# Foundry robot with servo ladle

## Who needs it and why
We lease ladling equipment to aluminium die-casting foundries. Units move from site to site, get hard use, and are repaired by site fitters. We need a floor-standing six-axis robot with a powered ladle that takes melt from a holding furnace and pours it into the casting machine.

## Performance
- Payload 50 kg at the flange, ladle and melt included.
- Reach 2,050 mm, from the turning axis to the wrist centre.
- Ladle rated for 5 kg of melt; usual shots are up to 4 kg.
- Melt surface about 0.85 m above the floor, 1.3 m from the robot's centre; the cup must rise at least 0.3 m from there.
- Furnace and casting machine may stand on opposite sides.
- Full cycle, furnace to pour to waiting, in 8 s or less.
- The ladle finds the melt surface itself and reports when it is too deep.

## Limits and interfaces
- Complete unit under 1,000 kg, for our customers' cranes.
- Floor plate no more than 900 mm square.
- Tool flange to ISO 9409-1-100-6-M8.
- Our separate cabinet supplies 400 V servo power, 24 V and 5 V through two heavy-duty plugs, size 24B.

## Environment
- Melt at about 700 °C, splash, dust, air up to 45 °C.
- Wrist and forearm IP67.
- Splash must not reach the robot's own cables between base and elbow.

## Hard use and service
- A full-speed overrun of the turning axis must not cost a casting.
- Ladle and wrist must each come off as a unit.

## Volume and cost
- 200 a year.
- Factory cost under €45,000 without the cabinet.

# The design

## What the melt asks of the arm

The ladle hangs, so the cup works far below the wrist. I put it 670 mm under the flange's axis. To dip at 0.85 m height and 1.3 m out with the cup turned toward the robot, the wrist then stands 1.58 m high and 1.6 m out.

The links are 150 mm from J1 to J2, 870 mm to J3, then 170 and 1,016 mm to the wrist. Reach is 150 + 870 + √(170² + 1,016²) = 2,050 mm.

Worst static case: arm stretched level, 50 kg held 314 mm beyond the wrist centre. Worst abuse: J1 runs past its end at 175°/s.

## Layout: keep weight and wires away from the furnace

| Choice | Alternative | Why it loses |
|---|---|---|
| 700 mm pedestal | Base on the floor | With the cup turned toward the robot and lifted 0.3 m, the wrist is 1.96 m from the shoulder; the links span 1.90 m |
| Wrist motors in the elbow, three concentric shafts | J5 and J6 motors in the wrist | Two 4.9 kg motors at 1.016 m add 98 N m, which brings J3 to its rating of 1,130 N m |
| Cup motor above the tube, long shaft | Motor at the gear head | The head passes 20 mm above the melt; the motor now stands about 0.7 m above it |
| J1 stop with a sliding pin | Fixed pin | A 60 mm dog and 30 mm post at 225 mm radius cost about 11.5° at each end |

## Torque, axis by axis

Needs come from estimated group masses.

| Axis | Need, N m | Motor × ratio | Reducer rating | Drive rating |
|---|---|---|---|---|
| J1 | In a 1.7 s swing with the ladle: 350 kg m² × 4.7 rad/s² = 1,650 | 22 × 119.5 = 2,630 | 1,960 | 1,750; peak 4,900 |
| J2 | about 2,850 | 22 × 171 = 3,760 | 3,136 | 3,000 |
| J3 | about 1,030 | 12 × 118 = 1,420 | 1,176 | 1,130 |
| J4, J5 | 50 × 9.81 × 0.314 = 154, about 170 with the yoke | 4 × 83.4 = 334 | 268 | 206 |
| J6 | about 70, tube leaning 10° | 334 | 153 | 150 |
| Cup | 8 kg × 9.81 × 0.07 = 5.5 | – | – | 30 |

J2 sets the speed of the large motor: 175°/s × 171 is 4,990 of its 5,000 rpm. Catalogue motors and gear sets keep development out of the cost aim. The reducers' own main bearings carry the links, with a ball bearing opposite at J5.

## Links that take the peaks

The upper arm is iron, about 1.5 times as stiff as aluminium in the same section, and near J2 its weight costs only a tenth of the torque. At the waist, 166 by 123 mm with 11 mm walls, J2's whole 7,800 N m peak would give about 33 MPa.

From the elbow on, weight costs more, so those links are A356. The forearm's thinnest tube, 118 over 102 mm, would see 41 MPa from J3's full 2,940 N m.

## A stop that is spent, not the turret

The turret's dog pushes a pin along a slot until it meets a steel tube, 2° past ±180°. The tube, 25 mm square with 3 mm walls, should fold at about 75 kN over 47 mm: 3.5 kJ, against an estimated 3.4 kJ in the stretched arm and 1.0 kJ from a drive still pushing. Ductile iron lets the dog take that blow. One M5 screw holds each tube, so a fitter can renew it.

## Ladle, level and heat

The cup holds about 2.2 litres. Tipped back 40° in a tube leaning 10°, it keeps about four tenths, or just over 2 kg. The gear head, caps and lower neck are iron, to hold the bearings' fits when hot. A 10 mm phenolic ring lies between the ladle's adapter and the tool flange; only the centring spigot, the dowel and the screws bridge it.

Three probes sense the melt: level, common and, 10 mm higher, too deep. The too-deep guard also trips when a watched lead or the supply fails.

## Materials and processes at 200 a year

| Pieces | Material | Process and what it asks |
|---|---|---|
| Base, upper arm | Cast iron | Sand cast, the arm round a core; seats milled |
| Turret | Ductile iron | Sand cast, split pattern |
| Elbow, forearm, wrist, covers, elbow lids | A356 | Sand cast with draft, faces machined |
| Pedestal | S235 | Plates cut and welded; top faced after welding, so the foot sits flat |
| Flat lids, plates | Aluminium or S235 sheet | Laser cut |
| Gaskets | 2 mm NBR | Laser cut, squeezed to 1.6 mm |
| Pinions, spur gears | 16MnCr5 | Hobbed, case-hardened, bores and flanks ground |
| Long, stub, cross and ladle shafts | 42CrMo4 | Turned, ground; splines hobbed or broached |
| Ladle tube and flanges | 6061 | Sawn, turned, welded, then faced |
| Cup, gear head | Cast iron | Cup sand cast and coated; gear head milled from a block |
| Cup bracket, probe rods | Stainless 304 | Turned; drawn rod, threaded |

Sand patterns suit 200 a year and the price aim; permanent dies for castings this large would not pay back. The wrist gears run at up to 19 m/s, hence ground flanks.

## Cables through turning joints

The harness rises through hollow J1, passes a duct and a sealed cover into the upper arm's hub, and goes through hollow J3 to the elbow. Padded clips leave it length to twist.

The ladle has its own harness, plugged in at the elbow and sleeved in foil. It crosses J4, J5 and J6 in separate loops of 1,100, 520 and 1,100 mm, which have a supple cloth sleeve instead.

## Assembly and exchange

Build upward: pedestal, base, J1 reducer, turret, J2, upper arm, J3, elbow. Forearm, wrist and ladle are built on the bench. The long shafts end in sliding splines with 2 mm of float. The forearm can therefore grow when warm, and twelve M6 screws free the wrist. Four M8 screws free the ladle. For either, four M5 screws first free the cable outlet at the elbow; the ladle's harness is unplugged behind it and taken out of the arm's clips.

## Check against the brief

The wider cup, the probe board's new thresholds, the stronger crush tube and the set screws for the eyebolt holes named below are not in the model that follows yet; all four hold up its release.

- **50 kg payload:** to be tested. J2 has 5% static margin on estimated masses, which the heavier piece-by-piece estimate may use up; J3 has just under a tenth. Both torques must first be worked out from the pieces' masses, and the links lightened if they pass the drive ratings.
- **Reach:** met, 2,050 mm.
- **5 kg ladle, 4 kg shots:** 4 kg shots are missed in the planned cycle, as just over 2 kg stay after dipping. Less tip would keep more, but the rim must still pass under the melt. A wider cup must keep 4 kg; its size has to be worked out within the 50 kg payload. I read the 5 kg as a load rating, not a dose, which the buyer has yet to confirm: the cup holds them only near its brim, at 5.3 kg. As a dose they would need a larger cup still.
- **Melt position and lift:** met; the working path lifts the cup 0.40 m.
- **Opposite sides:** met, ±180°.
- **8 s cycle:** to be tested; planned at 6.9 s.
- **Melt sensing:** the too-deep report is missed with a fouled common probe; the rest is to be tested. A common probe tip fouled to about 0.5–3 kΩ can leave the too-deep signal healthy. The probe board must trip over that range too; its thresholds have to be worked out, and false alarms may follow.
- **Mass:** met, 783 kg by group estimates; a piece-by-piece estimate of 845 kg also passes. For the crane, the base has four M16 swivel eyebolts: two may carry everything, so each must be allowed a pull of 600 kg at 45°. Fixed M12 ones are allowed only 240 kg there, and none with their rings crosswise to the slings. The swivel eyebolts come out before J1 turns, or the dog can hit them. Four M16 set screws, still to be added to the parts list, must then close their holes against splash, as these open into the base's cable room.
- **Floor plate:** met, 780 mm square.
- **Flange and cabinet plugs:** met; six M8 on a 100 mm circle in a 125 mm flange with a 63 mm recess, and two size 24B sockets.
- **IP67, heat and 45 °C air:** to be tested.
- **Robot's cables covered:** missed until the set screws close the eyebolt holes; the cables do run inside from base to elbow.
- **Overrun:** missed by the sum. A drive still pushing with 4,900 N m adds 1.0 kJ, so the tube falls short; a stronger one must take 5.3 kJ over the 47 mm, a fifth above the estimated 4.4 kJ, and the dog, the pin and the stop block's screws must bear its 113 kN. Its wall and steel have to be worked out together with them, and then tested.
- **Ladle and wrist as units:** met, once the ladle's harness is unplugged and unclipped.
- **200 a year:** to be tested in production. The gears need a grinder with a tooth cycle.
- **€45,000:** not costed; bought parts, castings and shop hours have to be priced and summed before release. Catalogue drives, sand castings and laser-cut lids serve it.

Three more points stay open. The ladle's loops bend tighter than usual at the ends of wrist travel, so that harness is a wear part there. Its bend radius and life have to be worked out, and the loops lengthened or the wrist's travel limited to suit. The long ladle can strike the arm or pedestal. With J2 at 135° and J1 beyond 120°, the upper arm reaches the base's rear box. Cell programs must avoid these poses. A struck ladle can throw melt, so I make a limit in the cabinet's controller a condition of running the unit: it checks all joint angles together and refuses these poses. The cabinet is the buyer's, who has not agreed to this yet.

design.py (build123d, millimetres) builds the pieces and their assembly, and ends with product, the parts list, where each made piece names the folder of its shop programs. Its other words: bodies: what moves as one, the first standing still; joins: how the copies of a body hold; joints: a tree, each at 0 in the pose drawn; stops: copies that meet at the end of a range; couples: gears, screws, belts and cables; order: each copy with the way it comes from, and how far; show: about six seconds of the product at work; stands: false if it is held, hung or bolted down; mounted: what a wall, door or bench holds; yearly: how many are made in a year; spec: the ratings, loads, sizes and flows of such a product; drives: what moves each axis; tools: tool points with their payload; harnesses: wires and cables with their ends, holds and runs, cut to length; tolerances: datums, sizes and fits that matter, by piece. Part 1 of 6:

FILE: design.py
"""Six-axis foundry robot, 50 kg payload and 2,050 mm reach, with a servo ladle, on a pedestal.

Each link is drawn in its own frame: x forward, y to the robot's left, z up, the origin on its axis.
"""
import functools
import math
from collections import namedtuple

from build123d import *


# ---------------------------------------------------------------- patterns and kinds of feature
X, Y, Z = Vector(1, 0, 0), Vector(0, 1, 0), Vector(0, 0, 1)
CENTRE = [(0, 0)]
Cut = namedtuple("Cut", "name kind points way d depth", defaults=(0, 0))  # way: out of the face
Turned = namedtuple("Turned", "outer inner necks grooves", defaults=((), (), ()))  # steps of (diameter, from, to[, diameter at the end]); necks are sunk outside, grooves inside
Motor = namedtuple("Motor", "size corner flange length cap_d cap pilot pcd screw shaft collar reach key end_screw")
Reducer = namedtuple("Reducer", "pilot sunk d flange nose_d nose out_d out hole case_screw case_bolts out_screw out_bolts cord out_ring")
Gear = namedtuple("Gear", "module teeth start end")
Mitre = namedtuple("Mitre", "module teeth face bore hub front back key_at")  # the last three count from the apex
Lid = namedtuple("Lid", "outline corner thickness screws hole")


def polar(d, angles, at=(0, 0)):
    """Points on a circle: at the given angles, or so many evenly spaced, astride the axes."""
    if isinstance(angles, int):
        angles = [(k + 0.5) * 360 / angles for k in range(angles)]
    return [(at[0] + d / 2 * math.cos(math.radians(a)), at[1] + d / 2 * math.sin(math.radians(a))) for a in angles]


def rect(u0, u1, v0, v1):
    return [(u0, v0), (u1, v0), (u1, v1), (u0, v1)]


def square(size, at=(0, 0)):
    return rect(at[0] - size / 2, at[0] + size / 2, at[1] - size / 2, at[1] + size / 2)


def grid(us, vs):
    return [(u, v) for u in us for v in vs]


def inset(outline, by):
    """An anticlockwise outline with every side moved inward."""
    corners = []
    for a, b, c in zip(outline[-1:] + outline[:-1], outline, outline[1:] + outline[:1]):
        m, n = (Z.cross(Vector(q) - Vector(p)).normalized() for p, q in ((a, b), (b, c)))
        corner = Vector(b) + (m + n) * (by / (1 + m.dot(n)))
        corners.append((corner.X, corner.Y))
    return corners


def along(outline, counts):
    """Screw places on an outline: so many evenly spread on each side."""
    return [(a[0] + (b[0] - a[0]) * (k + 0.5) / n, a[1] + (b[1] - a[1]) * (k + 0.5) / n)
            for a, b, n in zip(outline, outline[1:] + outline[:1], counts) for k in range(n)]


def plane(axis, level=0):
    """The sketch plane across an axis. Its coordinates are (y, z), (x, z) or (x, y)."""
    if isinstance(axis, Plane):
        return axis.offset(level)
    return {"x": Plane.YZ.offset(level), "y": Plane.XZ.offset(-level), "z": Plane.XY.offset(level)}[axis]


def on(axis, level, points=CENTRE):
    face = plane(axis, level)
    return [face.origin + face.x_dir * u + face.y_dir * v for u, v in points]


def tip_d(gear):
    return gear.module * (gear.teeth + 2)


def socket_d(spline):
    return spline.module * (spline.teeth - 1)


def centres(a, b):
    return a.module * (a.teeth + b.teeth) / 2


# ---------------------------------------------------------------- axes and pose
PEDESTAL_H = 700
SHOULDER_OUT, SHOULDER_H, UPPER_ARM, ELBOW_OFFSET, FOREARM, WRIST_TO_FLANGE = 150, 565, 870, 170, 1016, 175
FLANGE_TO_TUBE, CUP_DROP, CUP_OUT = 139, 670, 332
POSE = {"J1": 37, "J2": -10, "J3": 17, "J4": -88, "J5": 105, "J6": 97, "cup": 0}
TRAVEL = {"J1": (-180, 180), "J2": (-90, 135), "J3": (-200, 70), "J4": (-360, 360), "J5": (-125, 125), "J6": (-360, 360), "cup": (-120, 45)}
# The ladle's cables cross J4, J5 and J6 one at a time, each in a loop that is long enough for the axis's whole travel.
J2_AT, J3_AT, J4_AT = (SHOULDER_OUT, SHOULDER_H), (0, UPPER_ARM), (0, ELBOW_OFFSET)

# ---------------------------------------------------------------- standards and fits
PITCH = {3: 0.5, 4: 0.7, 5: 0.8, 6: 1, 8: 1.25, 10: 1.5, 12: 1.75, 16: 2, 20: 2.5}
CONNECTOR_PITCH = 1.5  # the M16 thread of connectors is a fine one
TAP_DRILL = {3: 2.5, 4: 3.3, 5: 4.2, 6: 5, 8: 6.8, 10: 8.5, 12: 10.2, 16: 14, 20: 17.5}
CLEAR = {3: 3.4, 4: 4.5, 5: 5.5, 6: 6.6, 8: 9, 10: 11, 12: 13.5, 20: 24}
HEAD = {3: (5.5, 2.5), 4: (7, 3), 5: (8.5, 4), 6: (10, 5), 8: (13, 6), 10: (16, 8), 12: (18, 10), 20: (30, 17)}  # ISO 4762: head, key
KEY_RISE = {4: 1.5, 5: 2, 6: 2.5, 10: 3}  # DIN 6885: how far a key of this width stands out of its shaft
TAP_RUN_OUT, DRILL_POINT = 2, 140  # pitches of core hole under a thread; degrees
LEAD_IN, SLIP, WIDE_SLIP, KEY_PLAY = 0.5, 0.04, 0.1, 0.3  # a wide slip fit is for large pilots in milled seats
K6, H7, SHRINK_FIT = 0.01, 0.02, 0.001  # a journal is so much over size; a push fit has so much play; a shrink fit is tight by this share of its diameter
M7, N7, SEAL_FIT = 0.01, 0.02, 0.2  # a bearing's seat is so much under size (N7: the larger ones in iron and aluminium); a lip seal is so much over
CORD, CORD_DEPTH, CORD_ROOM = 2, 1.6, 5.5  # an O-ring at the root of a spigot; its recess is so deep and so much wider than the spigot
DRAFT, CAST_FILLET = 1.5, 4
CLIP_BAND, CLIP_WIDTH, CLIP_TAB = 2.5, 16, 11
TRUNK_D, ARM_BUNDLE_D, SLEEVE_D, LOOP_D = 23, 19, 46, 13  # bores of the cable clips
GASKET, GASKET_GAP = 2, 1.6  # free and squeezed
BEARINGS = {"6001": (12, 28, 8), "6005": (25, 47, 12), "6305": (25, 62, 17), "6801": (12, 21, 5), "6802": (15, 24, 5), "6805": (25, 37, 7), "6808": (40, 52, 7),
            "6813": (65, 85, 10), "6818": (90, 115, 13), "6908": (40, 62, 12), "32005": (25, 47, 15)}  # bore, outside, width
RETAINERS = {"6908": (56, 65, 2), "6805": (33, 39, 1.5), "6801": (18.4, 22, 1)}  # snap rings behind these bearings, as they sit in DIN 472 grooves
J1_SEAL, J3_SEAL, J4_SEAL, J5_SEAL, CUP_SEAL = (75, 95, 10), (55, 72, 8), (48, 62, 8), (40, 50, 4), (25, 35, 7)
SHIM, SMALL_SHIM, LARGE_SHIM = (37, 47, 1.5), (12, 14.5, 1), (25, 35, 1)
STEADY_BUSH, STEADY_AT, STEADY_FIT, STEADY_PLAY = (14, 18, 14), (240, 790), 0.03, 0.05  # the bush is over size inside and out by its fit, and has this play once pressed
WRIST_KEY, GEAR_WASHER, HARD_WASHER = (4, 10), (4.3, 16, 1.5), (10.5, 18, 1.6)  # DIN 6885 width and length; shaft end washer; ISO 7092
EARTH_BOSS, EARTH_STOCK, EARTH_WASHER = 20, 2, (6.4, 11, 0.7)  # an M6 earth screw's boss, what is faced off it, and its DIN 6798 washer


def bearing_seat(number, fit):
    return BEARINGS[number][1] - fit


def retainer_groove(number, face):
    """The groove under a bearing whose lower face lies at this level."""
    _, d, thick = RETAINERS[number]
    return d, face - thick - WIDE_SLIP, face


def earth_seats(points, way):
    """Bright faces and threads for earth screws"""
    return [Cut("earth faces", "spot", [p + way * EARTH_STOCK for p in points], way, EARTH_BOSS + 2, EARTH_STOCK), Cut("earth threads", "tap", points, way, 6, 12)]


def sealed_seat(name, mouth, way, d, depth):
    """A spigot's seat with the recess for an O-ring at its mouth."""
    return [Cut(f"{name}, O-ring recess", "bore", mouth, way, d + CORD_ROOM, CORD_DEPTH), Cut(name, "seat", [p - way * CORD_DEPTH for p in mouth], way, d, depth - CORD_DEPTH)]


def mastering_hole(axis, d, angle, level, at=(0, 0)):
    """One of two radial H7 holes, one on each side of a joint, that take a two-pin gauge at the joint's zero"""
    return Cut("mastering hole", "gauge", on(axis, level, polar(d, [angle], at)), on(axis, 0, polar(2, [angle]))[0], 4, 8)


def grease_ports(name, axis, d, angles, level, reach, at=(0, 0)):
    """Radial ways into a gear room, for a nipple and a drain plug"""
    return [Cut(name, kind, on(axis, level, polar(d, [angle], at)), on(axis, 0, polar(2, [angle]))[0], size, depth)
            for angle in angles for kind, size, depth in ([("drill", 4, reach), ("tap", 6, 10)] if reach > 20 else [("tap", 6, reach)])]


# ---------------------------------------------------------------- bought drives
LARGE = Motor(174, 28, 20, 195, 90, 48, 114.3, 200, 12, 32, 10, 74, 10, 8)  # J1, J2
MEDIUM = Motor(130, 25, 14, 160, 70, 36, 110, 145, 8, 22, 8, 37, 6, 6)  # J3
SMALL = Motor(90, 15, 10, 130, 48, 24, 80, 100, 6, 14, 6, 24, 5, 5)  # J4 to J6
MOTOR_PILOT_H = 4
J1 = Reducer(290, 55, 347, 25, 292, 39, 268, 49, 100, 12, polar(320, 12), 12,
             polar(244, (60, 75, 90, 105, 120, 212, 285, 297, 309, 321, 333, 345)), 3, 217)
J2 = Reducer(250, 32, 325, 22, 262, 40, 222, 68, 54, 12,
             polar(302, [a + half for half in (0, 180) for a in (-12, 0, 12, 60, 72, 84, 96, 108, 120)]), 12, polar(185, 18), 3, 150)
J3 = Reducer(208, 28, 256, 24, 208, 38, 192, 46, 76, 10, polar(234, 12), 10,
             polar(174, (45, 60, 120, 135, 150, 165, 180, 195, 225, 240, 255, 285)), 2, 155)
J4 = Reducer(108, 14, 175, 30, 150, 40, 140, 50, 56, 6, polar(158, 12), 6, polar(122, 12), 2, 100)  # size 40 bolt circles, both outside the wave generator
J5 = Reducer(116, 20, 170, 18, 120, 27, 104, 33, 60, 6, polar(150, 8), 8, polar(84, 6), 2, 65)
J6 = Reducer(102, 14, 130, 22, 106, 27, 94, 32, 30, 5, polar(119, 8), 6, polar(78, range(0, 360, 60)), 1.5, 50)
RATIO = {"J1": 35.86, "J2": 171, "J3": 37.75, "J4": 80, "J5": 80, "J6": 80}  # of the reducers, seen from the motor's link
FLANK_FINISH = {"ISO 1328 grade": 5, "Ra": 0.4}  # the spur gears run at up to 19 m/s, so their flanks are ground after hardening
J1_WHEEL, J1_PINION = Gear(2.5, 80, 60, 78), Gear(2.5, 24, 66, 86)
J3_WHEEL, J3_PINION = Gear(2, 72, 55, 69), Gear(2, 23, 32, 48)
WRIST_GEARS = {"J4": Gear(1.5, 49, 163, 175), "J5": Gear(1.5, 49, 148, 160), "J6": Gear(1.5, 49, 133, 145)}
WRIST_SEAT = 120  # the wrist motors' face
WRIST_PINIONS = {axis: Gear(1.5, 47, g.start - WRIST_SEAT, g.end - WRIST_SEAT) for axis, g in WRIST_GEARS.items()}
SIDE_GEAR = Gear(1.5, 52, 70, 82)
LARGE_MITRE = Mitre(2.5, 22, 9, 25, 40, 23, 50, 43.5)
SMALL_MITRE = Mitre(2, 18, 7, 12, 20, 14.5, 30, 23)
GEAR_PIN, GEAR_SCREW, HUB_HOLE_AT = 6, 5, 41  # a large mitre gear's hub takes a pin in the ladle and a set screw in the wrist, so far from the apex
J1_MOTOR_AT = (-50, -120)  # 130 from the axis
J3_MOTOR_ANGLE = -8
J3_MOTOR_AT = polar(2 * centres(J3_WHEEL, J3_PINION), [J3_MOTOR_ANGLE])[0]
WRIST_MOTOR_ANGLES = {"J4": 50, "J5": 130, "J6": 211}
WRIST_MOTORS_AT = polar(2 * centres(WRIST_GEARS["J4"], WRIST_PINIONS["J4"]), WRIST_MOTOR_ANGLES.values(), J4_AT)
PINION_RECESS = {LARGE: (41, 11), MEDIUM: (29, 10)}  # takes the end washer and screw
END_WASHERS = {LARGE: (8.4, 40, 2.5), MEDIUM: (6.4, 28, 2), SMALL: (5.3, 20, 1.5)}

# ---------------------------------------------------------------- pedestal
TOP_SIZE, TOP_T, COLUMN, COLUMN_WALL, FLOOR_T = 670, 25, 560, 8, 20
MANHOLE, FLOOR_SIZE, FLOOR_OPENING = 340, 780, 500
ANCHORS = along(square(710), (2, 2, 2, 2))  # M20, in a flange that stands out beyond the top plate
ANCHOR_HOLES = Cut("anchor holes", "drill", on("z", FLOOR_T, ANCHORS), Z, CLEAR[20], FLOOR_T)
FOOT_BOLTS = grid((-238, 238), (-235, 235))
BLOCK = (26, 66, 28)
BLOCKS_AT = grid([288], (-230, 230))
BLOCK_SCREWS = grid([0], (-18, 18))
BLOCK_BOLTS = [(x + u, y + v) for x, y in BLOCKS_AT for u, v in BLOCK_SCREWS]
BLOCK_CUTS = [Cut("screw holes", "drill", on("z", BLOCK[2], BLOCK_SCREWS), Z, CLEAR[8], BLOCK[2]),
              Cut("counterbores", "spot", on("z", BLOCK[2], BLOCK_SCREWS), Z, 15, 9)]
PEDESTAL_EARTH = Vector(-170, 305, 0)
TOP_CUTS = [Cut("foot threads", "tap", on("z", 0, FOOT_BOLTS), Z, 20, 30), Cut("block threads", "tap", on("z", 0, BLOCK_BOLTS), Z, 8, 14),
            Cut("earth thread", "tap", [PEDESTAL_EARTH], Z, 6, 12)]

# ---------------------------------------------------------------- base
FOOT_X, FOOT_Y, FOOT_T, NOTCH, BASE_H, BASE_WALL, BASE_DECK = 275, 267.5, 35, 194, 150, 12, 16
DRUM_D, DRUM_TOP, DRUM_FLOOR, DRUM_UNDER = 350, 205, 134, 120
BASE_CORNER = [(FOOT_X, NOTCH), (NOTCH + 25, NOTCH + 4), (NOTCH + 4, NOTCH + 25), (NOTCH, FOOT_Y)]
BASE_HALF = BASE_CORNER + [(-x, y) for x, y in reversed(BASE_CORNER)]
BASE_PLAN = BASE_HALF + [(-x, -y) for x, y in BASE_HALF]
REAR_X, REAR_LOW, REAR_TOP, REAR_WALL = -420, 15, 182, 13
REAR_BOX = rect(REAR_X, -269, -255, 255)
REAR_WINDOW, REAR_PASSAGE = rect(-170, 170, 48, 156), rect(-70, 70, REAR_LOW + REAR_WALL, 112)
EYEBOLTS, EYE_BOSS_TOP = grid((-160, 160), (-236, 236)), 153
BASE_LID = Lid(inset(REAR_BOX, 1), 16, 3, along(inset(REAR_BOX, REAR_WALL / 2), (1, 4, 1, 4)), CLEAR[5])
PLATE_OUTLINE = inset(REAR_WINDOW, -18)
CONNECTOR_PLATE = Lid(PLATE_OUTLINE, 10, 4, along(inset(REAR_WINDOW, -9), (3, 1, 3, 1)), CLEAR[5])
SOCKETS_AT, SOCKET_CUT, SOCKET_BACK, SOCKET_SCREWS = grid([-8], (75, 129)), (112, 35), 12, grid((-65, 65), (-16, 16))  # heavy-duty connectors, size 24B
BATTERY_AT, BATTERY_BOX, BATTERY_SCREWS = (122, 102), (76, 76, 72), grid([0], (-45, 45))
BOARD, BOARD_T, BOARD_HOLES, BOARD_SPACER = (60, 44), 1.6, grid((-25, 25), (-17, 17)), (3.2, 6, 6)
BATTERY_BOARD_AT, EARTH_AT, LOCK_WASHER = (-115, 120), (-115, 68), (4.3, 8, 0.5)
J1_PIPE_BOLTS = polar(90, 4)
J1_PIPE = Turned([(J1_SEAL[0] - SLIP, 118, DRUM_FLOOR), (102, DRUM_FLOOR, 140), (76.5, 140, 295), (J1_SEAL[0], 295, 313), (J1_SEAL[0], 313, 319, 70.7)],
                 [(71, 118, 121, 65), (65, 121, 317), (65, 317, 319, 68)])  # it ends in the seal's track and lead-in to DIN 3760
J1_PIPE_CUTS = [Cut("screw holes", "drill", on("z", 140, J1_PIPE_BOLTS), Z, CLEAR[5], 6)]
BASE_CLIP = Vector(-296, TRUNK_D / 2 + CLIP_TAB, 50)
BASE_EARTHS, STRAP_EARTH = on("z", 50, grid([-345], (140, 105, 70))), Vector(-90, 240, 153)  # for the supply, the upper arm and the plate; for the pedestal
DRAIN_AT, SUMP_AT, DRAIN_BOSS = Vector(0, 263, DRUM_FLOOR + 1), Vector(0, 134, DRUM_FLOOR), rect(-13, 13, DRUM_UNDER + 2, BASE_H)  # old grease leaves by a sump in the well under the J1 reducer
# J1 turns a full circle, so its stop is a pin that the turret's dog pushes along a slot until it meets a crush tube, 2 degrees past the travel.
# The tube folds to stop the stretched and loaded arm from full speed, and is renewed after an overrun; as drawn, it falls short if the drive still pushes
STOP_AT, STOP_SEAT, STOP_BLOCK, STOP_SLIDE, STOP_PLAY, STOP_HEADS, STOP_CORNER = (-225, 0), 152, (80, 372, 25), 53, 0.5, 12, 5.5
STOP_SHOE, STOP_STEPS, STOP_POST = 60, [(48, 8), (36, 25)], (30, 56)  # the pin's shoe: its length, and width and height of foot and body; diameter and height of its post
CRUSH_SIZE, CRUSH_WALL, CRUSH_LENGTH, CRUSH_SCREW = 25, 3, 75, 67
CRUSH_FROM = STOP_SLIDE + STOP_SHOE / 2
CRUSH_CUTS = [Cut(name, "drill", on("z", level, [(0, CRUSH_SCREW)]), Z, d, CRUSH_WALL) for name, level, d in (("key hole", CRUSH_SIZE, 10), ("screw hole", CRUSH_WALL, CLEAR[5]))]
CRUSH_BOLTS = grid(STOP_AT[:1], (CRUSH_FROM + CRUSH_SCREW, -CRUSH_FROM - CRUSH_SCREW))
STOP_SCREWS = grid((-24, 24), (-172, 172))
STOP_BOLTS = [(STOP_AT[0] + u, v) for u, v in STOP_SCREWS]
STOP_BLOCK_CUTS = [Cut("counterbores", "spot", on("z", STOP_BLOCK[2], STOP_SCREWS), Z, 20, STOP_BLOCK[2] - STOP_HEADS),
                   Cut("screw holes", "drill", on("z", STOP_BLOCK[2], STOP_SCREWS), Z, CLEAR[12], STOP_BLOCK[2])]
STOP_SLOTS = [(2 * (CRUSH_FROM + CRUSH_LENGTH + STOP_PLAY), wide + STOP_PLAY, min(high + STOP_PLAY, STOP_BLOCK[2])) for wide, high in STOP_STEPS]  # length, width, height
BASE_CUTS = [
    Cut("foot", "face", on("z", 0, FOOT_BOLTS), -Z),
    Cut("reducer face", "face", on("z", DRUM_TOP, J1.case_bolts), Z),
    Cut("lid face", "face", on("z", REAR_TOP, BASE_LID.screws), Z),
    Cut("reducer seat", "seat", on("z", DRUM_TOP), Z, J1.pilot, DRUM_TOP - DRUM_FLOOR),
    *sealed_seat("pipe seat", on("z", DRUM_FLOOR), Z, J1_SEAL[0], DRUM_FLOOR - DRUM_UNDER + 1),
    Cut("foot spot faces", "bore", on("z", FOOT_T + 2, FOOT_BOLTS), Z, 38, 2),
    Cut("foot holes", "drill", on("z", 0, FOOT_BOLTS), -Z, CLEAR[20], FOOT_T + 2),
    Cut("reducer threads", "tap", on("z", DRUM_TOP, J1.case_bolts), Z, 12, 24),
    Cut("pipe threads", "tap", on("z", DRUM_FLOOR, J1_PIPE_BOLTS), Z, 5, 8),
    Cut("lid threads", "tap", on("z", REAR_TOP, BASE_LID.screws), Z, 5, 14),
    Cut("eyebolt faces", "face", on("z", EYE_BOSS_TOP, EYEBOLTS), Z),
    Cut("eyebolt threads", "tap", on("z", EYE_BOSS_TOP, EYEBOLTS), Z, 16, 38),
    Cut("clip thread", "tap", [BASE_CLIP], Z, 6, 12),
    Cut("stop face", "face", on("z", STOP_SEAT, STOP_BOLTS), Z),
    Cut("stop threads", "tap", on("z", STOP_SEAT, STOP_BOLTS), Z, 12, 22),
    Cut("crush tube threads", "tap", on("z", STOP_SEAT, CRUSH_BOLTS), Z, 5, 11),
    *earth_seats(BASE_EARTHS, Z), *earth_seats([STRAP_EARTH], Z),
    Cut("sump", "spot", [SUMP_AT], Z, 20, 5),
    Cut("drain face", "spot", [DRAIN_AT + Y * 2], Y, 18, 2),  # the drafted side would leave a lip over the thread
    Cut("drain way", "drill", [DRAIN_AT], Y, TAP_DRILL[12], DRAIN_AT.Y - SUMP_AT.Y - 4),
    Cut("drain thread", "tap", [DRAIN_AT], Y, 12, 15),
    mastering_hole("z", DRUM_D + 1, 120, 192),
    Cut("plate threads", "tap", on("x", REAR_X, CONNECTOR_PLATE.screws), -X, 5, 9)]

# ---------------------------------------------------------------- turret and its covers
SKIRT_D, SKIRT_LOW, SKIRT_TOP, DECK_D, DECK, TURRET_WALL, TURRET_BACK = 412, 246, 274, 380, 300, 13, 62
J1_OUT = DRUM_TOP + J1.out
J1_SEAT, J2_SEAT, J1_HEADS, J1_SEAL_AT = 350, 5, 294, 301  # faces of the motors, screws and seal
RING_D, RING_NEAR, RING_FAR = 336, 32, 78
RIM_SLOPE, RIM_T, RIM_WIDTH = 48, 20, 20
RIM = Plane((0, -275, 345), X, (0, -math.sin(math.radians(RIM_SLOPE)), math.cos(math.radians(RIM_SLOPE))))
RIM_OUTLINE = [(-168, 0), (204, 0), (286, 148), (273, 438), (10, 438), (-150, 396), (-254, 316), (-250, 156)]
RIM_SCREWS = along(inset(RIM_OUTLINE, 8), (3, 1, 3, 2, 2, 1, 1, 2))
TURRET_BACK_OUTLINE = [(-180, 284), (180, 284), (274, 470), (274, 590), (240, 650), (56, 650), (-200, 580), (-225, 420)]
TURRET_CHIN = (-132, -204, 312)
COVER_SIDE, COVER_LOW, COVER_TOP, COVER_WALL, COVER_FLANGE, COVER_SEAT, COVER_BLEND = -285, 391, 671, 6, 8, 6.5, 5  # the screws' seats are spot-faced into the flange
COVER_PLAN = [(-234, -80), (-227, -165), (-190, -238), (45, COVER_SIDE), (222, COVER_SIDE), (257, -240)]  # the upright facets, from the rear round to the front chamfer
COVER_SLOPES = {  # three corners of each other facet, anticlockwise from outside
    "top": [(*COVER_PLAN[3], COVER_TOP), (*COVER_PLAN[4], COVER_TOP), (0, 0, 662)],
    "rear roof": [(*COVER_PLAN[2], 592), (*COVER_PLAN[3], COVER_TOP), (0, 0, 662)],
    "front": [(*COVER_PLAN[5], 535), (253, 0, COVER_TOP), (253, COVER_SIDE, COVER_TOP)],
    "lower front": [(186, -266, 369), (259, -178, 467), (*COVER_PLAN[4], 480)],
    "underside": [(0, -266, 369), (186, -266, 369), (0, COVER_SIDE, COVER_LOW)]}
DUCT_AT, DUCT, DUCT_BORE, DUCT_END, DUCT_FLANGE_D = (-130, 390), 82, 62, 266, 144
DUCT_HOLES = polar(124, (125, 180, 235, 290, 355, 60), DUCT_AT)
DUCT_SCREWS, DUCT_INNER_SCREWS = DUCT_HOLES[:4], DUCT_HOLES[4:]  # the last two lie inside the cable cover and hold its floor, so the duct's gasket is pressed all round
TRAY_R, TRAY_TAIL_R, TRAY_DEPTH, TRAY_WALL, TRAY_LEAN = 138, 50, 50, 5, 10
TRAY_FLANGE_R, TRAY_FLOOR_T, TRAY_FLOOR_HOLE = 150, 4, 150
DUCT_RELIEF = 12  # the floor's cut edge stands back from the duct, so the harness lies on the gasket
TRAY_FLOOR = DUCT_END + GASKET_GAP + TRAY_FLOOR_T  # the face of the floor that looks into the cover
TRAY_FACE = TRAY_FLOOR + GASKET_GAP
TRAY_SIDES = [(polar(2 * TRAY_FLANGE_R - 12, [angle], J2_AT)[0], polar(DUCT_FLANGE_D - 12, [angle], DUCT_AT)[0]) for angle in (-72, 136)]
TRAY_SCREWS = polar(2 * TRAY_FLANGE_R - 12, range(-52, 117, 42), J2_AT) + [p for side in TRAY_SIDES for p in along(side, [3])]
STOP_DOG = [(180, 180), (250, 180), (258, 215), (232, 228), (232, 268), (180, 290)]
BUMPER = (44, 26)
FRONT_BUMPER, REAR_BUMPER = Vector(190, 112, 312), Vector(DUCT_AT[0], 190, 438)
TURRET_CLIP = Vector(-TRUNK_D / 2 - CLIP_TAB, TRUNK_D / 2 + CLIP_BAND, 550)  # the trunk twists over half a metre of the axis
TURRET_DRAINS, TURRET_VENTS = polar(330, (70, 110, 195, 315, 350)), [(-70, 600), (-160, 520), (100, 380)]  # drains and plugged vents also hold the casting on the mill
J1_GREASE = polar(180, (80, 100))  # inlet and air vent; the drain is in the base
J2_CASE_BOLTS = [(SHOULDER_OUT + u, SHOULDER_H + v) for u, v in J2.case_bolts]
TURRET_CUTS = [
    Cut("J1 output seat", "seat", on("z", SKIRT_LOW), -Z, J1.out_d, J1_OUT - SKIRT_LOW),
    Cut("centre gear room", "bore", on("z", J1_OUT), -Z, 212, 32),
    Cut("centre gear bearing seat", "seat", on("z", 286), -Z, bearing_seat("6818", N7), BEARINGS["6818"][2]),
    Cut("bearing relief", "bore", on("z", 299), -Z, 104, 2),
    Cut("seal seat", "seat", on("z", J1_SEAL_AT), -Z, *J1_SEAL[1:]),
    Cut("pipe way", "bore", on("z", 311), -Z, 80, 8),
    Cut("J1 motor face", "face", on("z", J1_SEAT, [J1_MOTOR_AT]), Z),
    Cut("J1 motor pilot", "seat", on("z", J1_SEAT, [J1_MOTOR_AT]), Z, LARGE.pilot, 6),
    Cut("J1 motor threads", "tap", on("z", J1_SEAT, polar(LARGE.pcd, 4, J1_MOTOR_AT)), Z, 12, 18),
    Cut("J1 output holes", "drill", on("z", J1_OUT, J1.out_bolts), -Z, CLEAR[12], 44),
    Cut("J1 output spot faces", "spot", on("z", J1_SEAT, J1.out_bolts[5:]), Z, 19, J1_SEAT - J1_HEADS),
    Cut("J1 output spot faces, outside", "spot", on("z", DECK, J1.out_bolts[:5]), Z, 19, DECK - J1_HEADS),
    Cut("J2 reducer face", "face", on("y", RING_FAR, [J2_AT]), Y),
    Cut("duct face", "face", on("y", DUCT_END, DUCT_SCREWS), Y),
    Cut("J2 reducer seat", "seat", on("y", RING_FAR, [J2_AT]), Y, J2.pilot, J2.sunk + 4),
    Cut("J2 case holes", "drill", on("y", RING_FAR, J2_CASE_BOLTS), Y, CLEAR[12], RING_FAR - RING_NEAR),
    Cut("duct threads", "tap", on("y", DUCT_END, DUCT_HOLES), Y, 6, 17),
    Cut("J2 motor face", "face", on("y", J2_SEAT, [J2_AT]), -Y),
    Cut("J2 motor pilot", "seat", on("y", J2_SEAT, [J2_AT]), -Y, LARGE.pilot, 38),
    Cut("J2 motor threads", "tap", on("y", J2_SEAT, polar(LARGE.pcd, 4, J2_AT)), -Y, 12, 18),
    Cut("J2 case spot faces", "spot", on("y", RING_NEAR, J2_CASE_BOLTS), -Y, 20, 2),
    Cut("rim face", "face", on(RIM, 0, RIM_SCREWS), RIM.z_dir),
    Cut("rim threads", "tap", on(RIM, 0, RIM_SCREWS), RIM.z_dir, 6, 14),
    Cut("drains", "drill", on("z", DECK, TURRET_DRAINS), Z, 8, DECK - SKIRT_LOW),
    Cut("vent threads", "tap", on("y", TURRET_BACK, TURRET_VENTS), Y, 10, 17),
    Cut("J1 grease ports", "tap", on("z", DECK, J1_GREASE), Z, 6, 17),
    *grease_ports("J2 grease ports", "y", RING_D, (40, 140), 44, 45, J2_AT),
    mastering_hole("z", SKIRT_D, 120, 260),
    mastering_hole("y", RING_D, 155, 70, J2_AT),
    Cut("front bumper thread", "tap", [FRONT_BUMPER], X, 10, 16),
    Cut("rear bumper thread", "tap", [REAR_BUMPER], Z, 10, 21),
    Cut("clip thread", "tap", [TURRET_CLIP], -Y, 6, 12)]
COVER_CUTS = [Cut("flange face", "face", on("z", 0, RIM_SCREWS), -Z), Cut("screw holes", "drill", on("z", 0, RIM_SCREWS), -Z, CLEAR[6], COVER_FLANGE),
              Cut("screw seats", "spot", on("z", COVER_FLANGE, RIM_SCREWS), Z, 18, COVER_FLANGE - COVER_SEAT)]
TRAY_CLIP_ANGLE, TRAY_CLIP_BACK, CLIP_SPACER = 40, 95, (6.4, 16, 12)  # the harness aims forward of the middle of the J2 travel
TRAY_WAY = Vector(math.sin(math.radians(TRAY_CLIP_ANGLE)), 0, math.cos(math.radians(TRAY_CLIP_ANGLE)))
TRAY_CLIP = Vector(SHOULDER_OUT, TRAY_FLOOR, SHOULDER_H) - TRAY_WAY * TRAY_CLIP_BACK + TRAY_WAY.cross(Y) * (ARM_BUNDLE_D / 2 + CLIP_TAB)
TRAY_CUTS = [Cut("flange face", "face", on("y", TRAY_FACE, TRAY_SCREWS), -Y),
             Cut("duct screw holes", "drill", on("y", TRAY_FACE, DUCT_SCREWS), -Y, CLEAR[6], COVER_FLANGE),
             Cut("floor screw holes", "drill", on("y", TRAY_FACE, TRAY_SCREWS), -Y, CLEAR[5], COVER_FLANGE),
             Cut("screw seats", "spot", on("y", TRAY_FACE + COVER_FLANGE, DUCT_SCREWS + TRAY_SCREWS), Y, 13, COVER_FLANGE - COVER_SEAT)]
TRAY_FLOOR_CUTS = [Cut("cover threads", "tap", on("z", 0, TRAY_SCREWS), -Z, 5, 6), Cut("clip thread", "tap", on("z", 0, [(TRAY_CLIP.X, TRAY_CLIP.Z)]), -Z, 6, 7)]

# ---------------------------------------------------------------- upper arm
ARM_PARTING, ARM_WALL, ARM_CHAMFER, ARM_BLEND = 150, 11, 16, 14
ARM_ROWS = [(60, 126, 118, 255), (155, 116, 121, 259), (250, 97, 126, 261), (350, 87, 130, 261), (450, 84, 132, 260),
            (550, 83, 133, 258), (650, 83, 133, 256), (750, 91, 134, 255), (850, 108, 135, 255)]  # height, half width, inner and outer side
HUB_D, HUB_NEAR, HUB_WEB, HUB_FAR, HUB_MOUTH = 298, 104, 166, 265, 250
HUB_COLLAR_D, HUB_SHOULDER = 260, 260  # seat of the V-ring that runs on the cable cover's floor
HEAD_D, HEAD_NEAR, HEAD_FLOOR, HEAD_WEB, HEAD_FAR, HEAD_MOUTH, HEAD_LID_D = 262, 132, 172, 182, 266, 184, 214
J2_OUT = RING_FAR + J2.out
ARM_LUG, HUB_LUG = rect(52, 98, 205, 290), [(78, 118), (110, 90), (114, 126), (106, 168), (68, 168)]
LEDGE, LEDGE_NEAR, LEDGE_FAR, LEDGE_SLOPE = [(-76, 676), (76, 676), (92, 712), (92, 764), (-92, 764), (-92, 712)], 118, 172, 28  # the J3 buffer lands on its ends
ARM_WINDOW, WINDOW_FACE = rect(-36, 36, 290, 450), 266
WINDOW_LID = Lid(inset(ARM_WINDOW, -16), 24, 3, along(inset(ARM_WINDOW, -8), (1, 2, 1, 2)), CLEAR[5])
HEAD_LID_SCREWS = polar(199, 6, J3_AT)
ARM_CLIPS = on("y", 180, grid([ARM_BUNDLE_D / 2 + CLIP_TAB], (320, 420)))
ARM_EARTH = Vector(-22, 180, 395)
J3_CASE_BOLTS = [(u, UPPER_ARM + v) for u, v in J3.case_bolts]
J3_PIPE_PCD = 68
J3_PIPE = Turned([(J3_SEAL[0] - SLIP, -11, 0), (78, 0, 5), (56.5, 5, 118), (J3_SEAL[0], 118, 136), (J3_SEAL[0], 136, 141, 51.3)],
                 [(52, -11, -8, 47), (47, -8, 139), (47, 139, 141, 49)])  # it ends in the seal's track and lead-in to DIN 3760
J3_PIPE_CUTS = [Cut("screw holes", "drill", on("z", 5, polar(J3_PIPE_PCD, 4)), Z, CLEAR[4], 5)]
ARM_CUTS = [
    Cut("J2 case room", "bore", on("y", HUB_NEAR), -Y, J2.nose_d + 6, 18),
    Cut("J2 output seat", "seat", on("y", HUB_NEAR + 18), -Y, J2.out_d, J2_OUT - HUB_NEAR - 18),
    Cut("J2 output holes", "drill", on("y", J2_OUT, J2.out_bolts), -Y, CLEAR[12], HUB_WEB + 2 - J2_OUT),
    Cut("J3 reducer face", "face", on("y", HEAD_NEAR, [J3_AT]), -Y),
    Cut("J3 reducer seat", "seat", on("y", HEAD_NEAR, [J3_AT]), -Y, J3.pilot, HEAD_FLOOR - HEAD_NEAR),
    *sealed_seat("pipe seat", on("y", HEAD_FLOOR, [J3_AT]), -Y, J3_SEAL[0], HEAD_WEB - HEAD_FLOOR + 1),
    Cut("J3 reducer threads", "tap", on("y", HEAD_NEAR, J3_CASE_BOLTS), -Y, 10, 20),
    Cut("pipe threads", "tap", on("y", HEAD_FLOOR, polar(J3_PIPE_PCD, 4, J3_AT)), -Y, 4, 6.5),
    Cut("head lid face", "face", on("y", HEAD_FAR, HEAD_LID_SCREWS), Y),
    Cut("window face", "face", on("y", WINDOW_FACE, WINDOW_LID.screws), Y),
    Cut("J2 output spot faces", "bore", on("y", HUB_WEB + 2, J2.out_bolts), Y, 22, 2),
    Cut("head lid threads", "tap", on("y", HEAD_FAR, HEAD_LID_SCREWS), Y, 5, 13),
    Cut("window threads", "tap", on("y", WINDOW_FACE, WINDOW_LID.screws), Y, 5, 13),
    mastering_hole("y", HUB_D - 2, 155, 114),
    mastering_hole("y", HEAD_D, 180, 142, J3_AT),
    *earth_seats([ARM_EARTH], Y),
    Cut("holding holes", "drill", ARM_CLIPS, Y, TAP_DRILL[6], 55),
    Cut("clip threads", "tap", ARM_CLIPS, Y, 6, 12)]

# ---------------------------------------------------------------- elbow
ELBOW_WALL, ELBOW_CORNER, PAD_CORNER, ELBOW_SIDE, ELBOW_REAR, ELBOW_FRONT, J3_SEAT, PAD_H = 12, 8, 26, -279, -115, 193, 30, 4
ELBOW_PARTING, ELBOW_DRAFT, ELBOW_BLEND = 50, 1.2, 6
DISC_D, DISC_FACE, J3_SEAL_AT = 250, 92, 48
J3_OUT = HEAD_NEAR - J3.out
SIDE_OUTLINE = [(-126, 54), (-98, -70), (-48, -109), (40, -111), (180, -90), (180, 46), (108, 93), (-18, 113)]
ELBOW_CHIN = Plane((166, J3_SEAT, -81), z_dir=(0.75, 0.1, -0.65))  # a facet takes off the lower front corner toward the disc
J3_PAD = [(-107, 45), (-83, -61), (-42, -93), (39, -95), (160, -77), (160, 40), (102, 77), (-15, 96)]
STEP_SIDE, STEP_TOP, STEP_ROOM_TOP = -182, 110, 84  # a hollow step leads from the J3 motor's room up to the hood
STEP_OUTLINE = [(-96, 10), (180, 10), (180, STEP_TOP), (16, STEP_TOP), (-26, 166), (-74, 166), (-96, 134)]
HOOD_SHOULDER, HOOD_WALL = [(-93, 286), (-107, 272)], 10
HOOD_OUTLINE = [(-124, 71), (14, 71), (109, 163), (109, 270), (93, 286), (ELBOW_PARTING, 289), *HOOD_SHOULDER, (-124, 180)]
GEAR_CASE = [(-130, 71), (14, 71), (109, 163), (109, 277), (93, 293), (ELBOW_PARTING, 296), (-96, 293), (-106, 283), (-130, 200)]
CASE_FLARE, CASE_CREST, CASE_FRONT = 80, 124, 142  # the hood flares out into the plate of the gear case
WRIST_PAD = [(-111, 84), (9, 84), (95, 168), (95, 273), (-93, 273), (-111, 178)]
PINION_ROOM_D, LOBE_D, LOBE_WALL = 76, 98, 7  # each wrist pinion runs in a lobe of its own
PINION_ROOM_END = {axis: gear.end + 9 for axis, gear in WRIST_GEARS.items()}
OUTLET_BOX, OUTLET_FACE, OUTLET_AT, OUTLET_BORE = rect(-275, -173, -72, 44), 214, (-224, -7), 56
OUTLET_SCREWS, OUTLET_PLATE_T = polar(84, 4), 3
OUTLET_SOCKETS, FEED_THROUGH = polar(28, (90, 210, 330)), (16, 12)  # M12 connectors of the ladle: their panel hole, and how far they stand out
LID_EDGE, LID_BEVEL, LID_SEAT = 6, 6, 8  # the cast lids: height of the edge and the hollow inside it, of the bevel above it, and of the screws' seats
SIDE_LID = Lid(SIDE_OUTLINE, ELBOW_CORNER, LID_EDGE + LID_BEVEL, along(inset(SIDE_OUTLINE, ELBOW_WALL / 2), (2, 1, 1, 2, 2, 1, 2, 2)), CLEAR[5])
REAR_SCREWS = along(inset(HOOD_OUTLINE, HOOD_WALL / 2), (2, 2, 1, 0, 1, 2, 0, 1, 1))
REAR_LID = SIDE_LID._replace(outline=[(-y, z) for y, z in reversed(HOOD_OUTLINE)], screws=[(-y, z) for y, z in REAR_SCREWS])  # as seen from behind
ROOT_PCD, GEAR_ROOM_D, RING_SPIGOT = 142, 100, 108
ROOT_BOLTS, RING_BOLTS = polar(ROOT_PCD, (10, 90, 170, 250, 290, 330)), polar(ROOT_PCD, (50, 130, 210))
TIE_POST_AT = (-46, 0)
LOWER_CLIP = Plane(Pos(110, ELBOW_SIDE, STEP_TOP) * Rot(ELBOW_DRAFT, 0, 0) * Pos(0, 122) * Rot(0, 0, -90))  # on the step
HOOD_CLIP = Plane(Pos(-56, *along(HOOD_SHOULDER, [1])[0]) * Rot(45, 0, 0) * Rot(0, 0, -35))  # on the hood's shoulder, where the sleeve turns forward
TIE_POST = Turned([(8, -11, -3), (6.2, -3, 0), (14, 0, 210)])  # the harness twists over 380 of the axis
OUTLET = Turned([(96, 0, 6), (72, 6, 70), (72, 70, 115, 56)], [(OUTLET_BORE, 0, 80), (SLEEVE_D, 80, 115)])
OUTLET_CUTS = [Cut("screw holes", "drill", on("z", 6, OUTLET_SCREWS), Z, CLEAR[5], 6)]
CASE_GREASE = [on("x", PINION_ROOM_END[axis] + LOBE_WALL, polar(198, [WRIST_MOTOR_ANGLES[axis] - 8], J4_AT))[0] for axis in ("J4", "J6")]  # inlet and drain, in the ends of two lobes
J3_STOP_AT, J3_STOP_BOSS, J3_STOP_FACE = polar(344, [25])[0], 54, 108  # its buffer meets either end of the upper arm's ledge 2 degrees past the travel
J3_STOP_D, J3_STOP_SUNK, J3_BUFFER = 32, 60, (31.6, 50, 40)  # the drive's peak puts 23 kN on the pin
J3_STOP_PIN = Turned([(J3_STOP_D + 0.04, -J3_STOP_SUNK, J3_BUFFER[2] + 1), (40, J3_BUFFER[2] + 1, J3_BUFFER[2] + 5)])
ELBOW_CUTS = [
    Cut("J3 output seat", "seat", on("y", DISC_FACE), Y, J3.out_d, DISC_FACE - J3_OUT),
    Cut("centre gear room", "bore", on("y", J3_OUT), Y, 152, 26),
    Cut("centre gear bearing seat", "seat", on("y", 60), Y, bearing_seat("6813", N7), BEARINGS["6813"][2]),
    Cut("bearing relief", "bore", on("y", 50), Y, 77, 2),
    Cut("seal seat", "seat", on("y", J3_SEAL_AT), Y, *J3_SEAL[1:]),
    Cut("pipe way", "bore", on("y", 40), Y, 58, 14),
    Cut("J3 output holes", "drill", on("y", J3_OUT, J3.out_bolts), Y, CLEAR[10], J3_OUT - J3_SEAT + 3),
    Cut("side lid face", "face", on("y", ELBOW_SIDE, SIDE_LID.screws), -Y),
    Cut("J3 motor face", "face", on("y", J3_SEAT), -Y),
    Cut("J3 motor pilot", "seat", on("y", J3_SEAT, [J3_MOTOR_AT]), -Y, MEDIUM.pilot, 6),
    Cut("J3 pinion room", "bore", on("y", J3_SEAT + 6, [J3_MOTOR_AT]), -Y, 54, 45),
    Cut("J3 motor threads", "tap", on("y", J3_SEAT, polar(MEDIUM.pcd, 4, J3_MOTOR_AT)), -Y, 8, 19),
    Cut("tie post thread", "tap", on("y", J3_SEAT, [TIE_POST_AT]), -Y, 8, 14),
    Cut("side lid threads", "tap", on("y", ELBOW_SIDE, SIDE_LID.screws), -Y, 5, 12),
    Cut("ring face", "face", on("x", ELBOW_FRONT, [J4_AT]), X),
    Cut("outlet face", "face", on("x", OUTLET_FACE, [OUTLET_AT]), X),
    *sealed_seat("gear room", on("x", ELBOW_FRONT, [J4_AT]), X, GEAR_ROOM_D, 62),
    Cut("J6 screw relief", "spot", on("x", 131, [J4_AT]), X, 20, 5),
    Cut("forearm threads", "tap", on("x", ELBOW_FRONT, [(u, v + ELBOW_OFFSET) for u, v in ROOT_BOLTS]), X, 10, 22),
    Cut("rear lid face", "face", on("x", ELBOW_REAR, REAR_SCREWS), -X),
    Cut("wrist motor face", "face", on("x", WRIST_SEAT, [J4_AT]), -X),
    Cut("wrist motor pilots", "seat", on("x", WRIST_SEAT, WRIST_MOTORS_AT), -X, SMALL.pilot, 5),
    *[Cut(f"{axis} pinion room", "bore", on("x", WRIST_SEAT + 5, [at]), -X, PINION_ROOM_D, end - WRIST_SEAT - 5) for at, (axis, end) in zip(WRIST_MOTORS_AT, PINION_ROOM_END.items())],
    Cut("wrist motor threads", "tap", on("x", WRIST_SEAT, [p for at in WRIST_MOTORS_AT for p in polar(SMALL.pcd, 4, at)]), -X, 6, 13),
    Cut("rear lid threads", "tap", on("x", ELBOW_REAR, REAR_SCREWS), -X, 5, 12),
    Cut("outlet threads", "tap", on("x", OUTLET_FACE, [(OUTLET_AT[0] + u, OUTLET_AT[1] + v) for u, v in OUTLET_SCREWS]), X, 5, 14),
    *[Cut("clip threads", "tap", [clip.origin], clip.z_dir, 6, ELBOW_WALL + 2) for clip in (LOWER_CLIP, HOOD_CLIP)],
    Cut("gear case grease ports", "tap", CASE_GREASE, X, 6, LOBE_WALL + 2),
    *grease_ports("J3 grease ports", "y", DISC_D + 1.4, (210, 270), 72, 52),
    Cut("stop pin seat", "seat", on("y", J3_STOP_FACE, [J3_STOP_AT]), Y, J3_STOP_D, J3_STOP_SUNK),
    mastering_hole("y", DISC_D + 1, 180, 80)]

# ---------------------------------------------------------------- forearm and long shafts: z runs along J4 from the elbow
RING_END, ROOT_END, FOREARM_END, FOREARM_D, FOREARM_BORE, ROOT_D, FRONT_FLANGE = 258, 335, 816, 122, 102, 162, 14
LOCATED = {"6908": 196, "6805": 167, "6801": 151}  # rear faces of the bearings that hold the J4, J5 and J6 shafts endwise
BEARING_RING = Turned([(GEAR_ROOM_D - SLIP, 186, ELBOW_FRONT), (175, ELBOW_FRONT, RING_END), (RING_SPIGOT - WIDE_SLIP, RING_END, 263)],
                      [(bearing_seat("6908", M7), 186, 208), (54, 208, 214), (62, 214, 222), (96, 222, 263)], grooves=[retainer_groove("6908", LOCATED["6908"])])
BEARING_RING_CUTS = [Cut("screw holes", "drill", on("z", RING_END, ROOT_BOLTS), Z, CLEAR[10], RING_END - ELBOW_FRONT),
                     Cut("threads", "tap", on("z", RING_END, RING_BOLTS), Z, 10, 17)]
FOREARM_NECKS, FOREARM_WEB = (FOREARM_D + 1, FOREARM_D + 4), (43, 770, 784)  # at root and front; cored bore and faces of the web that shuts the J4 reducer's grease in
FORE_CLIP_AT, FORE_CLIP_SEAT, FORE_CLIP_BOSS = (0, 690), 74, 30  # the ladle's foil sleeve ends in a clip on this boss
FOREARM_CUTS = [
    Cut("washer face", "face", on("z", ROOT_END, ROOT_BOLTS), Z),
    Cut("screw face", "face", on("z", FOREARM_END - FRONT_FLANGE, J4.case_bolts), -Z),
    Cut("root face", "face", on("z", RING_END, ROOT_BOLTS), -Z),
    *sealed_seat("ring seat", on("z", RING_END), -Z, RING_SPIGOT, 6),
    Cut("root holes", "drill", on("z", RING_END, ROOT_BOLTS + RING_BOLTS), -Z, CLEAR[10], ROOT_END - RING_END + 3),
    Cut("reducer face", "face", on("z", FOREARM_END, J4.case_bolts), Z),
    Cut("reducer seat", "seat", on("z", FOREARM_END), Z, J4.pilot, J4.sunk + 1),
    Cut("reducer holes", "drill", on("z", FOREARM_END, J4.case_bolts), Z, CLEAR[6], FRONT_FLANGE + 3),
    Cut("seal seat", "seat", on("z", FOREARM_WEB[2]), Z, *J4_SEAL[1:]),
    Cut("shaft rest", "bore", on("z", FOREARM_WEB[2] - J4_SEAL[2]), Z, J4_SEAL[0] + 1, 7),  # it keeps the shafts off the seal while the wrist is away
    Cut("clip face", "face", on("x", FORE_CLIP_SEAT, [FORE_CLIP_AT]), X),
    Cut("clip thread", "tap", on("x", FORE_CLIP_SEAT, [FORE_CLIP_AT]), X, 6, 12),
    *grease_ports("J4 grease ports", "z", FOREARM_NECKS[1], (0, 180), 790, 15),
    mastering_hole("z", J4.d, 90, FOREARM_END - FRONT_FLANGE / 2)]

# Each long shaft ends in an involute spline that centres on its tips and slides in the wrist, so the forearm grows freely and the wrist unbolts as a unit.
# They enter one after the other, J4 first
SPLINES = {"J4": Gear(1, 42, 806, 830), "J5": Gear(1, 27, 868, 888), "J6": Gear(0.6, 20, 894, 908)}
HOB_RUN_OUT, SPLINE_FLOAT, CHIP_ROOM = 12, 2, 3
NECK_AT = {axis: spline.start - HOB_RUN_OUT for axis, spline in SPLINES.items()}
SOCKET_END = {axis: spline.end + SPLINE_FLOAT + CHIP_ROOM for axis, spline in SPLINES.items()}


def splined(axis, outer, inner=(), grooves=()):
    """The blank of a long shaft: these steps, a neck for the hob to run out in, and the spline with its lead-in."""
    module, teeth, start, end = SPLINES[axis]
    tip, lead_in = tip_d(SPLINES[axis]) - SLIP, 1.5 * module
    return Turned([*outer, (tip, NECK_AT[axis], end - lead_in), (tip, end - lead_in, end, tip - 2 * lead_in)], inner, [(module * (teeth - 3), NECK_AT[axis], start)], grooves)


def chip_groove(axis):
    return tip_d(SPLINES[axis]) + 1, SOCKET_END[axis] - CHIP_ROOM, SOCKET_END[axis]


J4_SHAFT = splined("J4", [(40 + K6, 178, 208), (44.4, 208, 213, J4_SEAL[0]), (J4_SEAL[0], 213, 789), (J4_SEAL[0], 789, NECK_AT["J4"], 44.4)],
                   [(34.1, 178, SPLINES["J4"].end)])  # lead-ins to DIN 3760
J5_SHAFT = splined("J5", [(25 + K6, 148, 174), (28, 174, 184), (30, 184, NECK_AT["J5"])],  # shrinking its gear on takes up the play of the bearing seat
                   [(bearing_seat("6801", -H7), 148, 156), (STEADY_BUSH[1], 156, STEADY_AT[0] + STEADY_BUSH[2]), (17.5, STEADY_AT[0] + STEADY_BUSH[2], STEADY_AT[1]),
                    (STEADY_BUSH[1], STEADY_AT[1], SPLINES["J5"].end)], [retainer_groove("6801", LOCATED["6801"])])
J6_SHAFT = splined("J6", [(12 + K6, 133.5, 156), (STEADY_BUSH[0] - STEADY_PLAY, 156, NECK_AT["J6"])])
# The wrist's own stub shafts are held endwise behind their mitre gears; their rear bearings float.
# The J5 stub is relieved round the seat of the J6 stub's front bearing, so that its mitre gear does not press on it
J5_STUB = Turned([(40 + K6, 868, 888), (43, 888, 896), (32, 896, 948), (25 + K6, 948, 979), (24.8, 979, 985)],
                 [(33, 868, 871, socket_d(SPLINES["J5"])), (socket_d(SPLINES["J5"]), 871, SOCKET_END["J5"]), (bearing_seat("6802", -H7), SOCKET_END["J5"], 926),
                  (18, 926, 980), (bearing_seat("6801", -H7), 980, 985)], grooves=[chip_groove("J5")])
J6_STUB = Turned([(21, 894, 917), (17, 917, 919), (15 + K6, 919, 924), (14, 924, 980), (12 + K6, 980, 1001)],
                 [(15, 894, 896, socket_d(SPLINES["J6"])), (socket_d(SPLINES["J6"]), 896, SOCKET_END["J6"] + 1)], grooves=[chip_groove("J6")])
J5_KEYS, J6_KEYS = [FOREARM - LARGE_MITRE.key_at], [139.5, FOREARM - SMALL_MITRE.key_at]
J6_SHAFT_CUTS = [Cut("end thread", "tap", on("z", J6_SHAFT.outer[0][1]), -Z, 4, 10)]
J6_STUB_CUTS = [Cut("end thread", "tap", on("z", J6_STUB.outer[-1][2]), Z, 4, 10)]
J6_SPACER = (*SMALL_SHIM[:2], LOCATED["6801"] - WRIST_GEARS["J6"].end)
GEAR_BLANKS = {
    "J4": Turned([(tip_d(WRIST_GEARS["J4"]), 163, 175), (52, 175, 194), (46, 194, 196)],
                 [(bearing_seat("6805", M7), 163, 174), (33, 174, 177), (40 * (1 - SHRINK_FIT) + K6, 177, 196)], grooves=[retainer_groove("6805", LOCATED["6805"])]),
    "J5": Turned([(tip_d(WRIST_GEARS["J5"]), 148, 160), (28.5, 160, 167)], [(25 * (1 - SHRINK_FIT) + K6, 148, 167)]),
    "J6": Turned([(tip_d(WRIST_GEARS["J6"]), 133, 145)], [(12, 133, 145)])}

# ---------------------------------------------------------------- wrist: the origin is where J4, J5 and J6 meet
J4_OUT = FOREARM_END + J4.out - FOREARM
NECK_D, NOSE_D, BOWL_D, BOWL_FACE, NOSE_FACE = 74, 90, 182, 64, -48
NECK_RISE, NECK_FILLET = 12, 3  # the neck is oval, and runs into the rim of the bowl; the yoke passes its flat sides
WRIST_FLANGE_D, WRIST_FLANGE, WRIST_COLLAR = J4.out_d + 10, J4_OUT + 10, 104  # the flange is screwed to the J4 reducer from the wrist's side
J5_OUT = BOWL_FACE + J5.out
CHEEK_D, CHEEK_T, SIDE_CASE_D, SIDE_ROOM_D, SIDE_UNDER, SIDE_FLOOR, SIDE_FACE = 124, 16, 116, 90, -50, -64, -90
YOKE_BACK, YOKE_FACE, YOKE_D, YOKE_BRIDGE, MITRE_BOX, WRIST_LID_T = 104, 128, 134, 84, 50, 4
LAY = centres(SIDE_GEAR, SIDE_GEAR)
SIDE_SCREWS = polar(103, (90, 150, 210, 270)) + polar(103, (-90, -30, 30, 90), (LAY, 0))
SLEEVE_SEAT, SLEEVE_FIT, SLEEVE_BAND, SLEEVE_CLOSURE = 39.5, 0.08, 0.016, 0.03  # H7/x6: the steel sleeves stay tight in warm aluminium
J5_SEAL_AT = (-57, -52.5)  # mouth and floor of the seat of the lip seal that shuts the side case at its pivot
CHEEK_PAD = 2  # the cheek's machined seat on the J5 reducer stands so high
BRIDGE_BACK, BRIDGE_FRONT, BRIDGE_CORNER, BRIDGE_FILLET = YOKE_BACK - 8, YOKE_FACE - 4, 6, 16  # the bridge takes the J5 torque from the cheek through this fillet
BRIDGE_START, BRIDGE_ROOT, BRIDGE_END = SIDE_UNDER - 8, J5_OUT + CHEEK_PAD + 0.2, J5_OUT + CHEEK_T - 3
BRIDGE_OUTLINE = [(BRIDGE_BACK, BRIDGE_ROOT), (BRIDGE_BACK, BRIDGE_START), (BRIDGE_FRONT, BRIDGE_START), (BRIDGE_FRONT, BRIDGE_END), (LAY, BRIDGE_END), (LAY, BRIDGE_ROOT)]
GREASE_BOSS, WRIST_GREASE, YOKE_GREASE = 14, (35, 80), (87, 32)  # where the bosses lie along their axes, and how far out they end
WRIST_POST, WRIST_POST_BOSS, WRIST_CLIP_TURN, YOKE_CLIP_SCREW = Vector(-100, -58, 0), 18, 195, 5  # the ladle's cables are clipped on a post over the neck, and under this screw of the lid
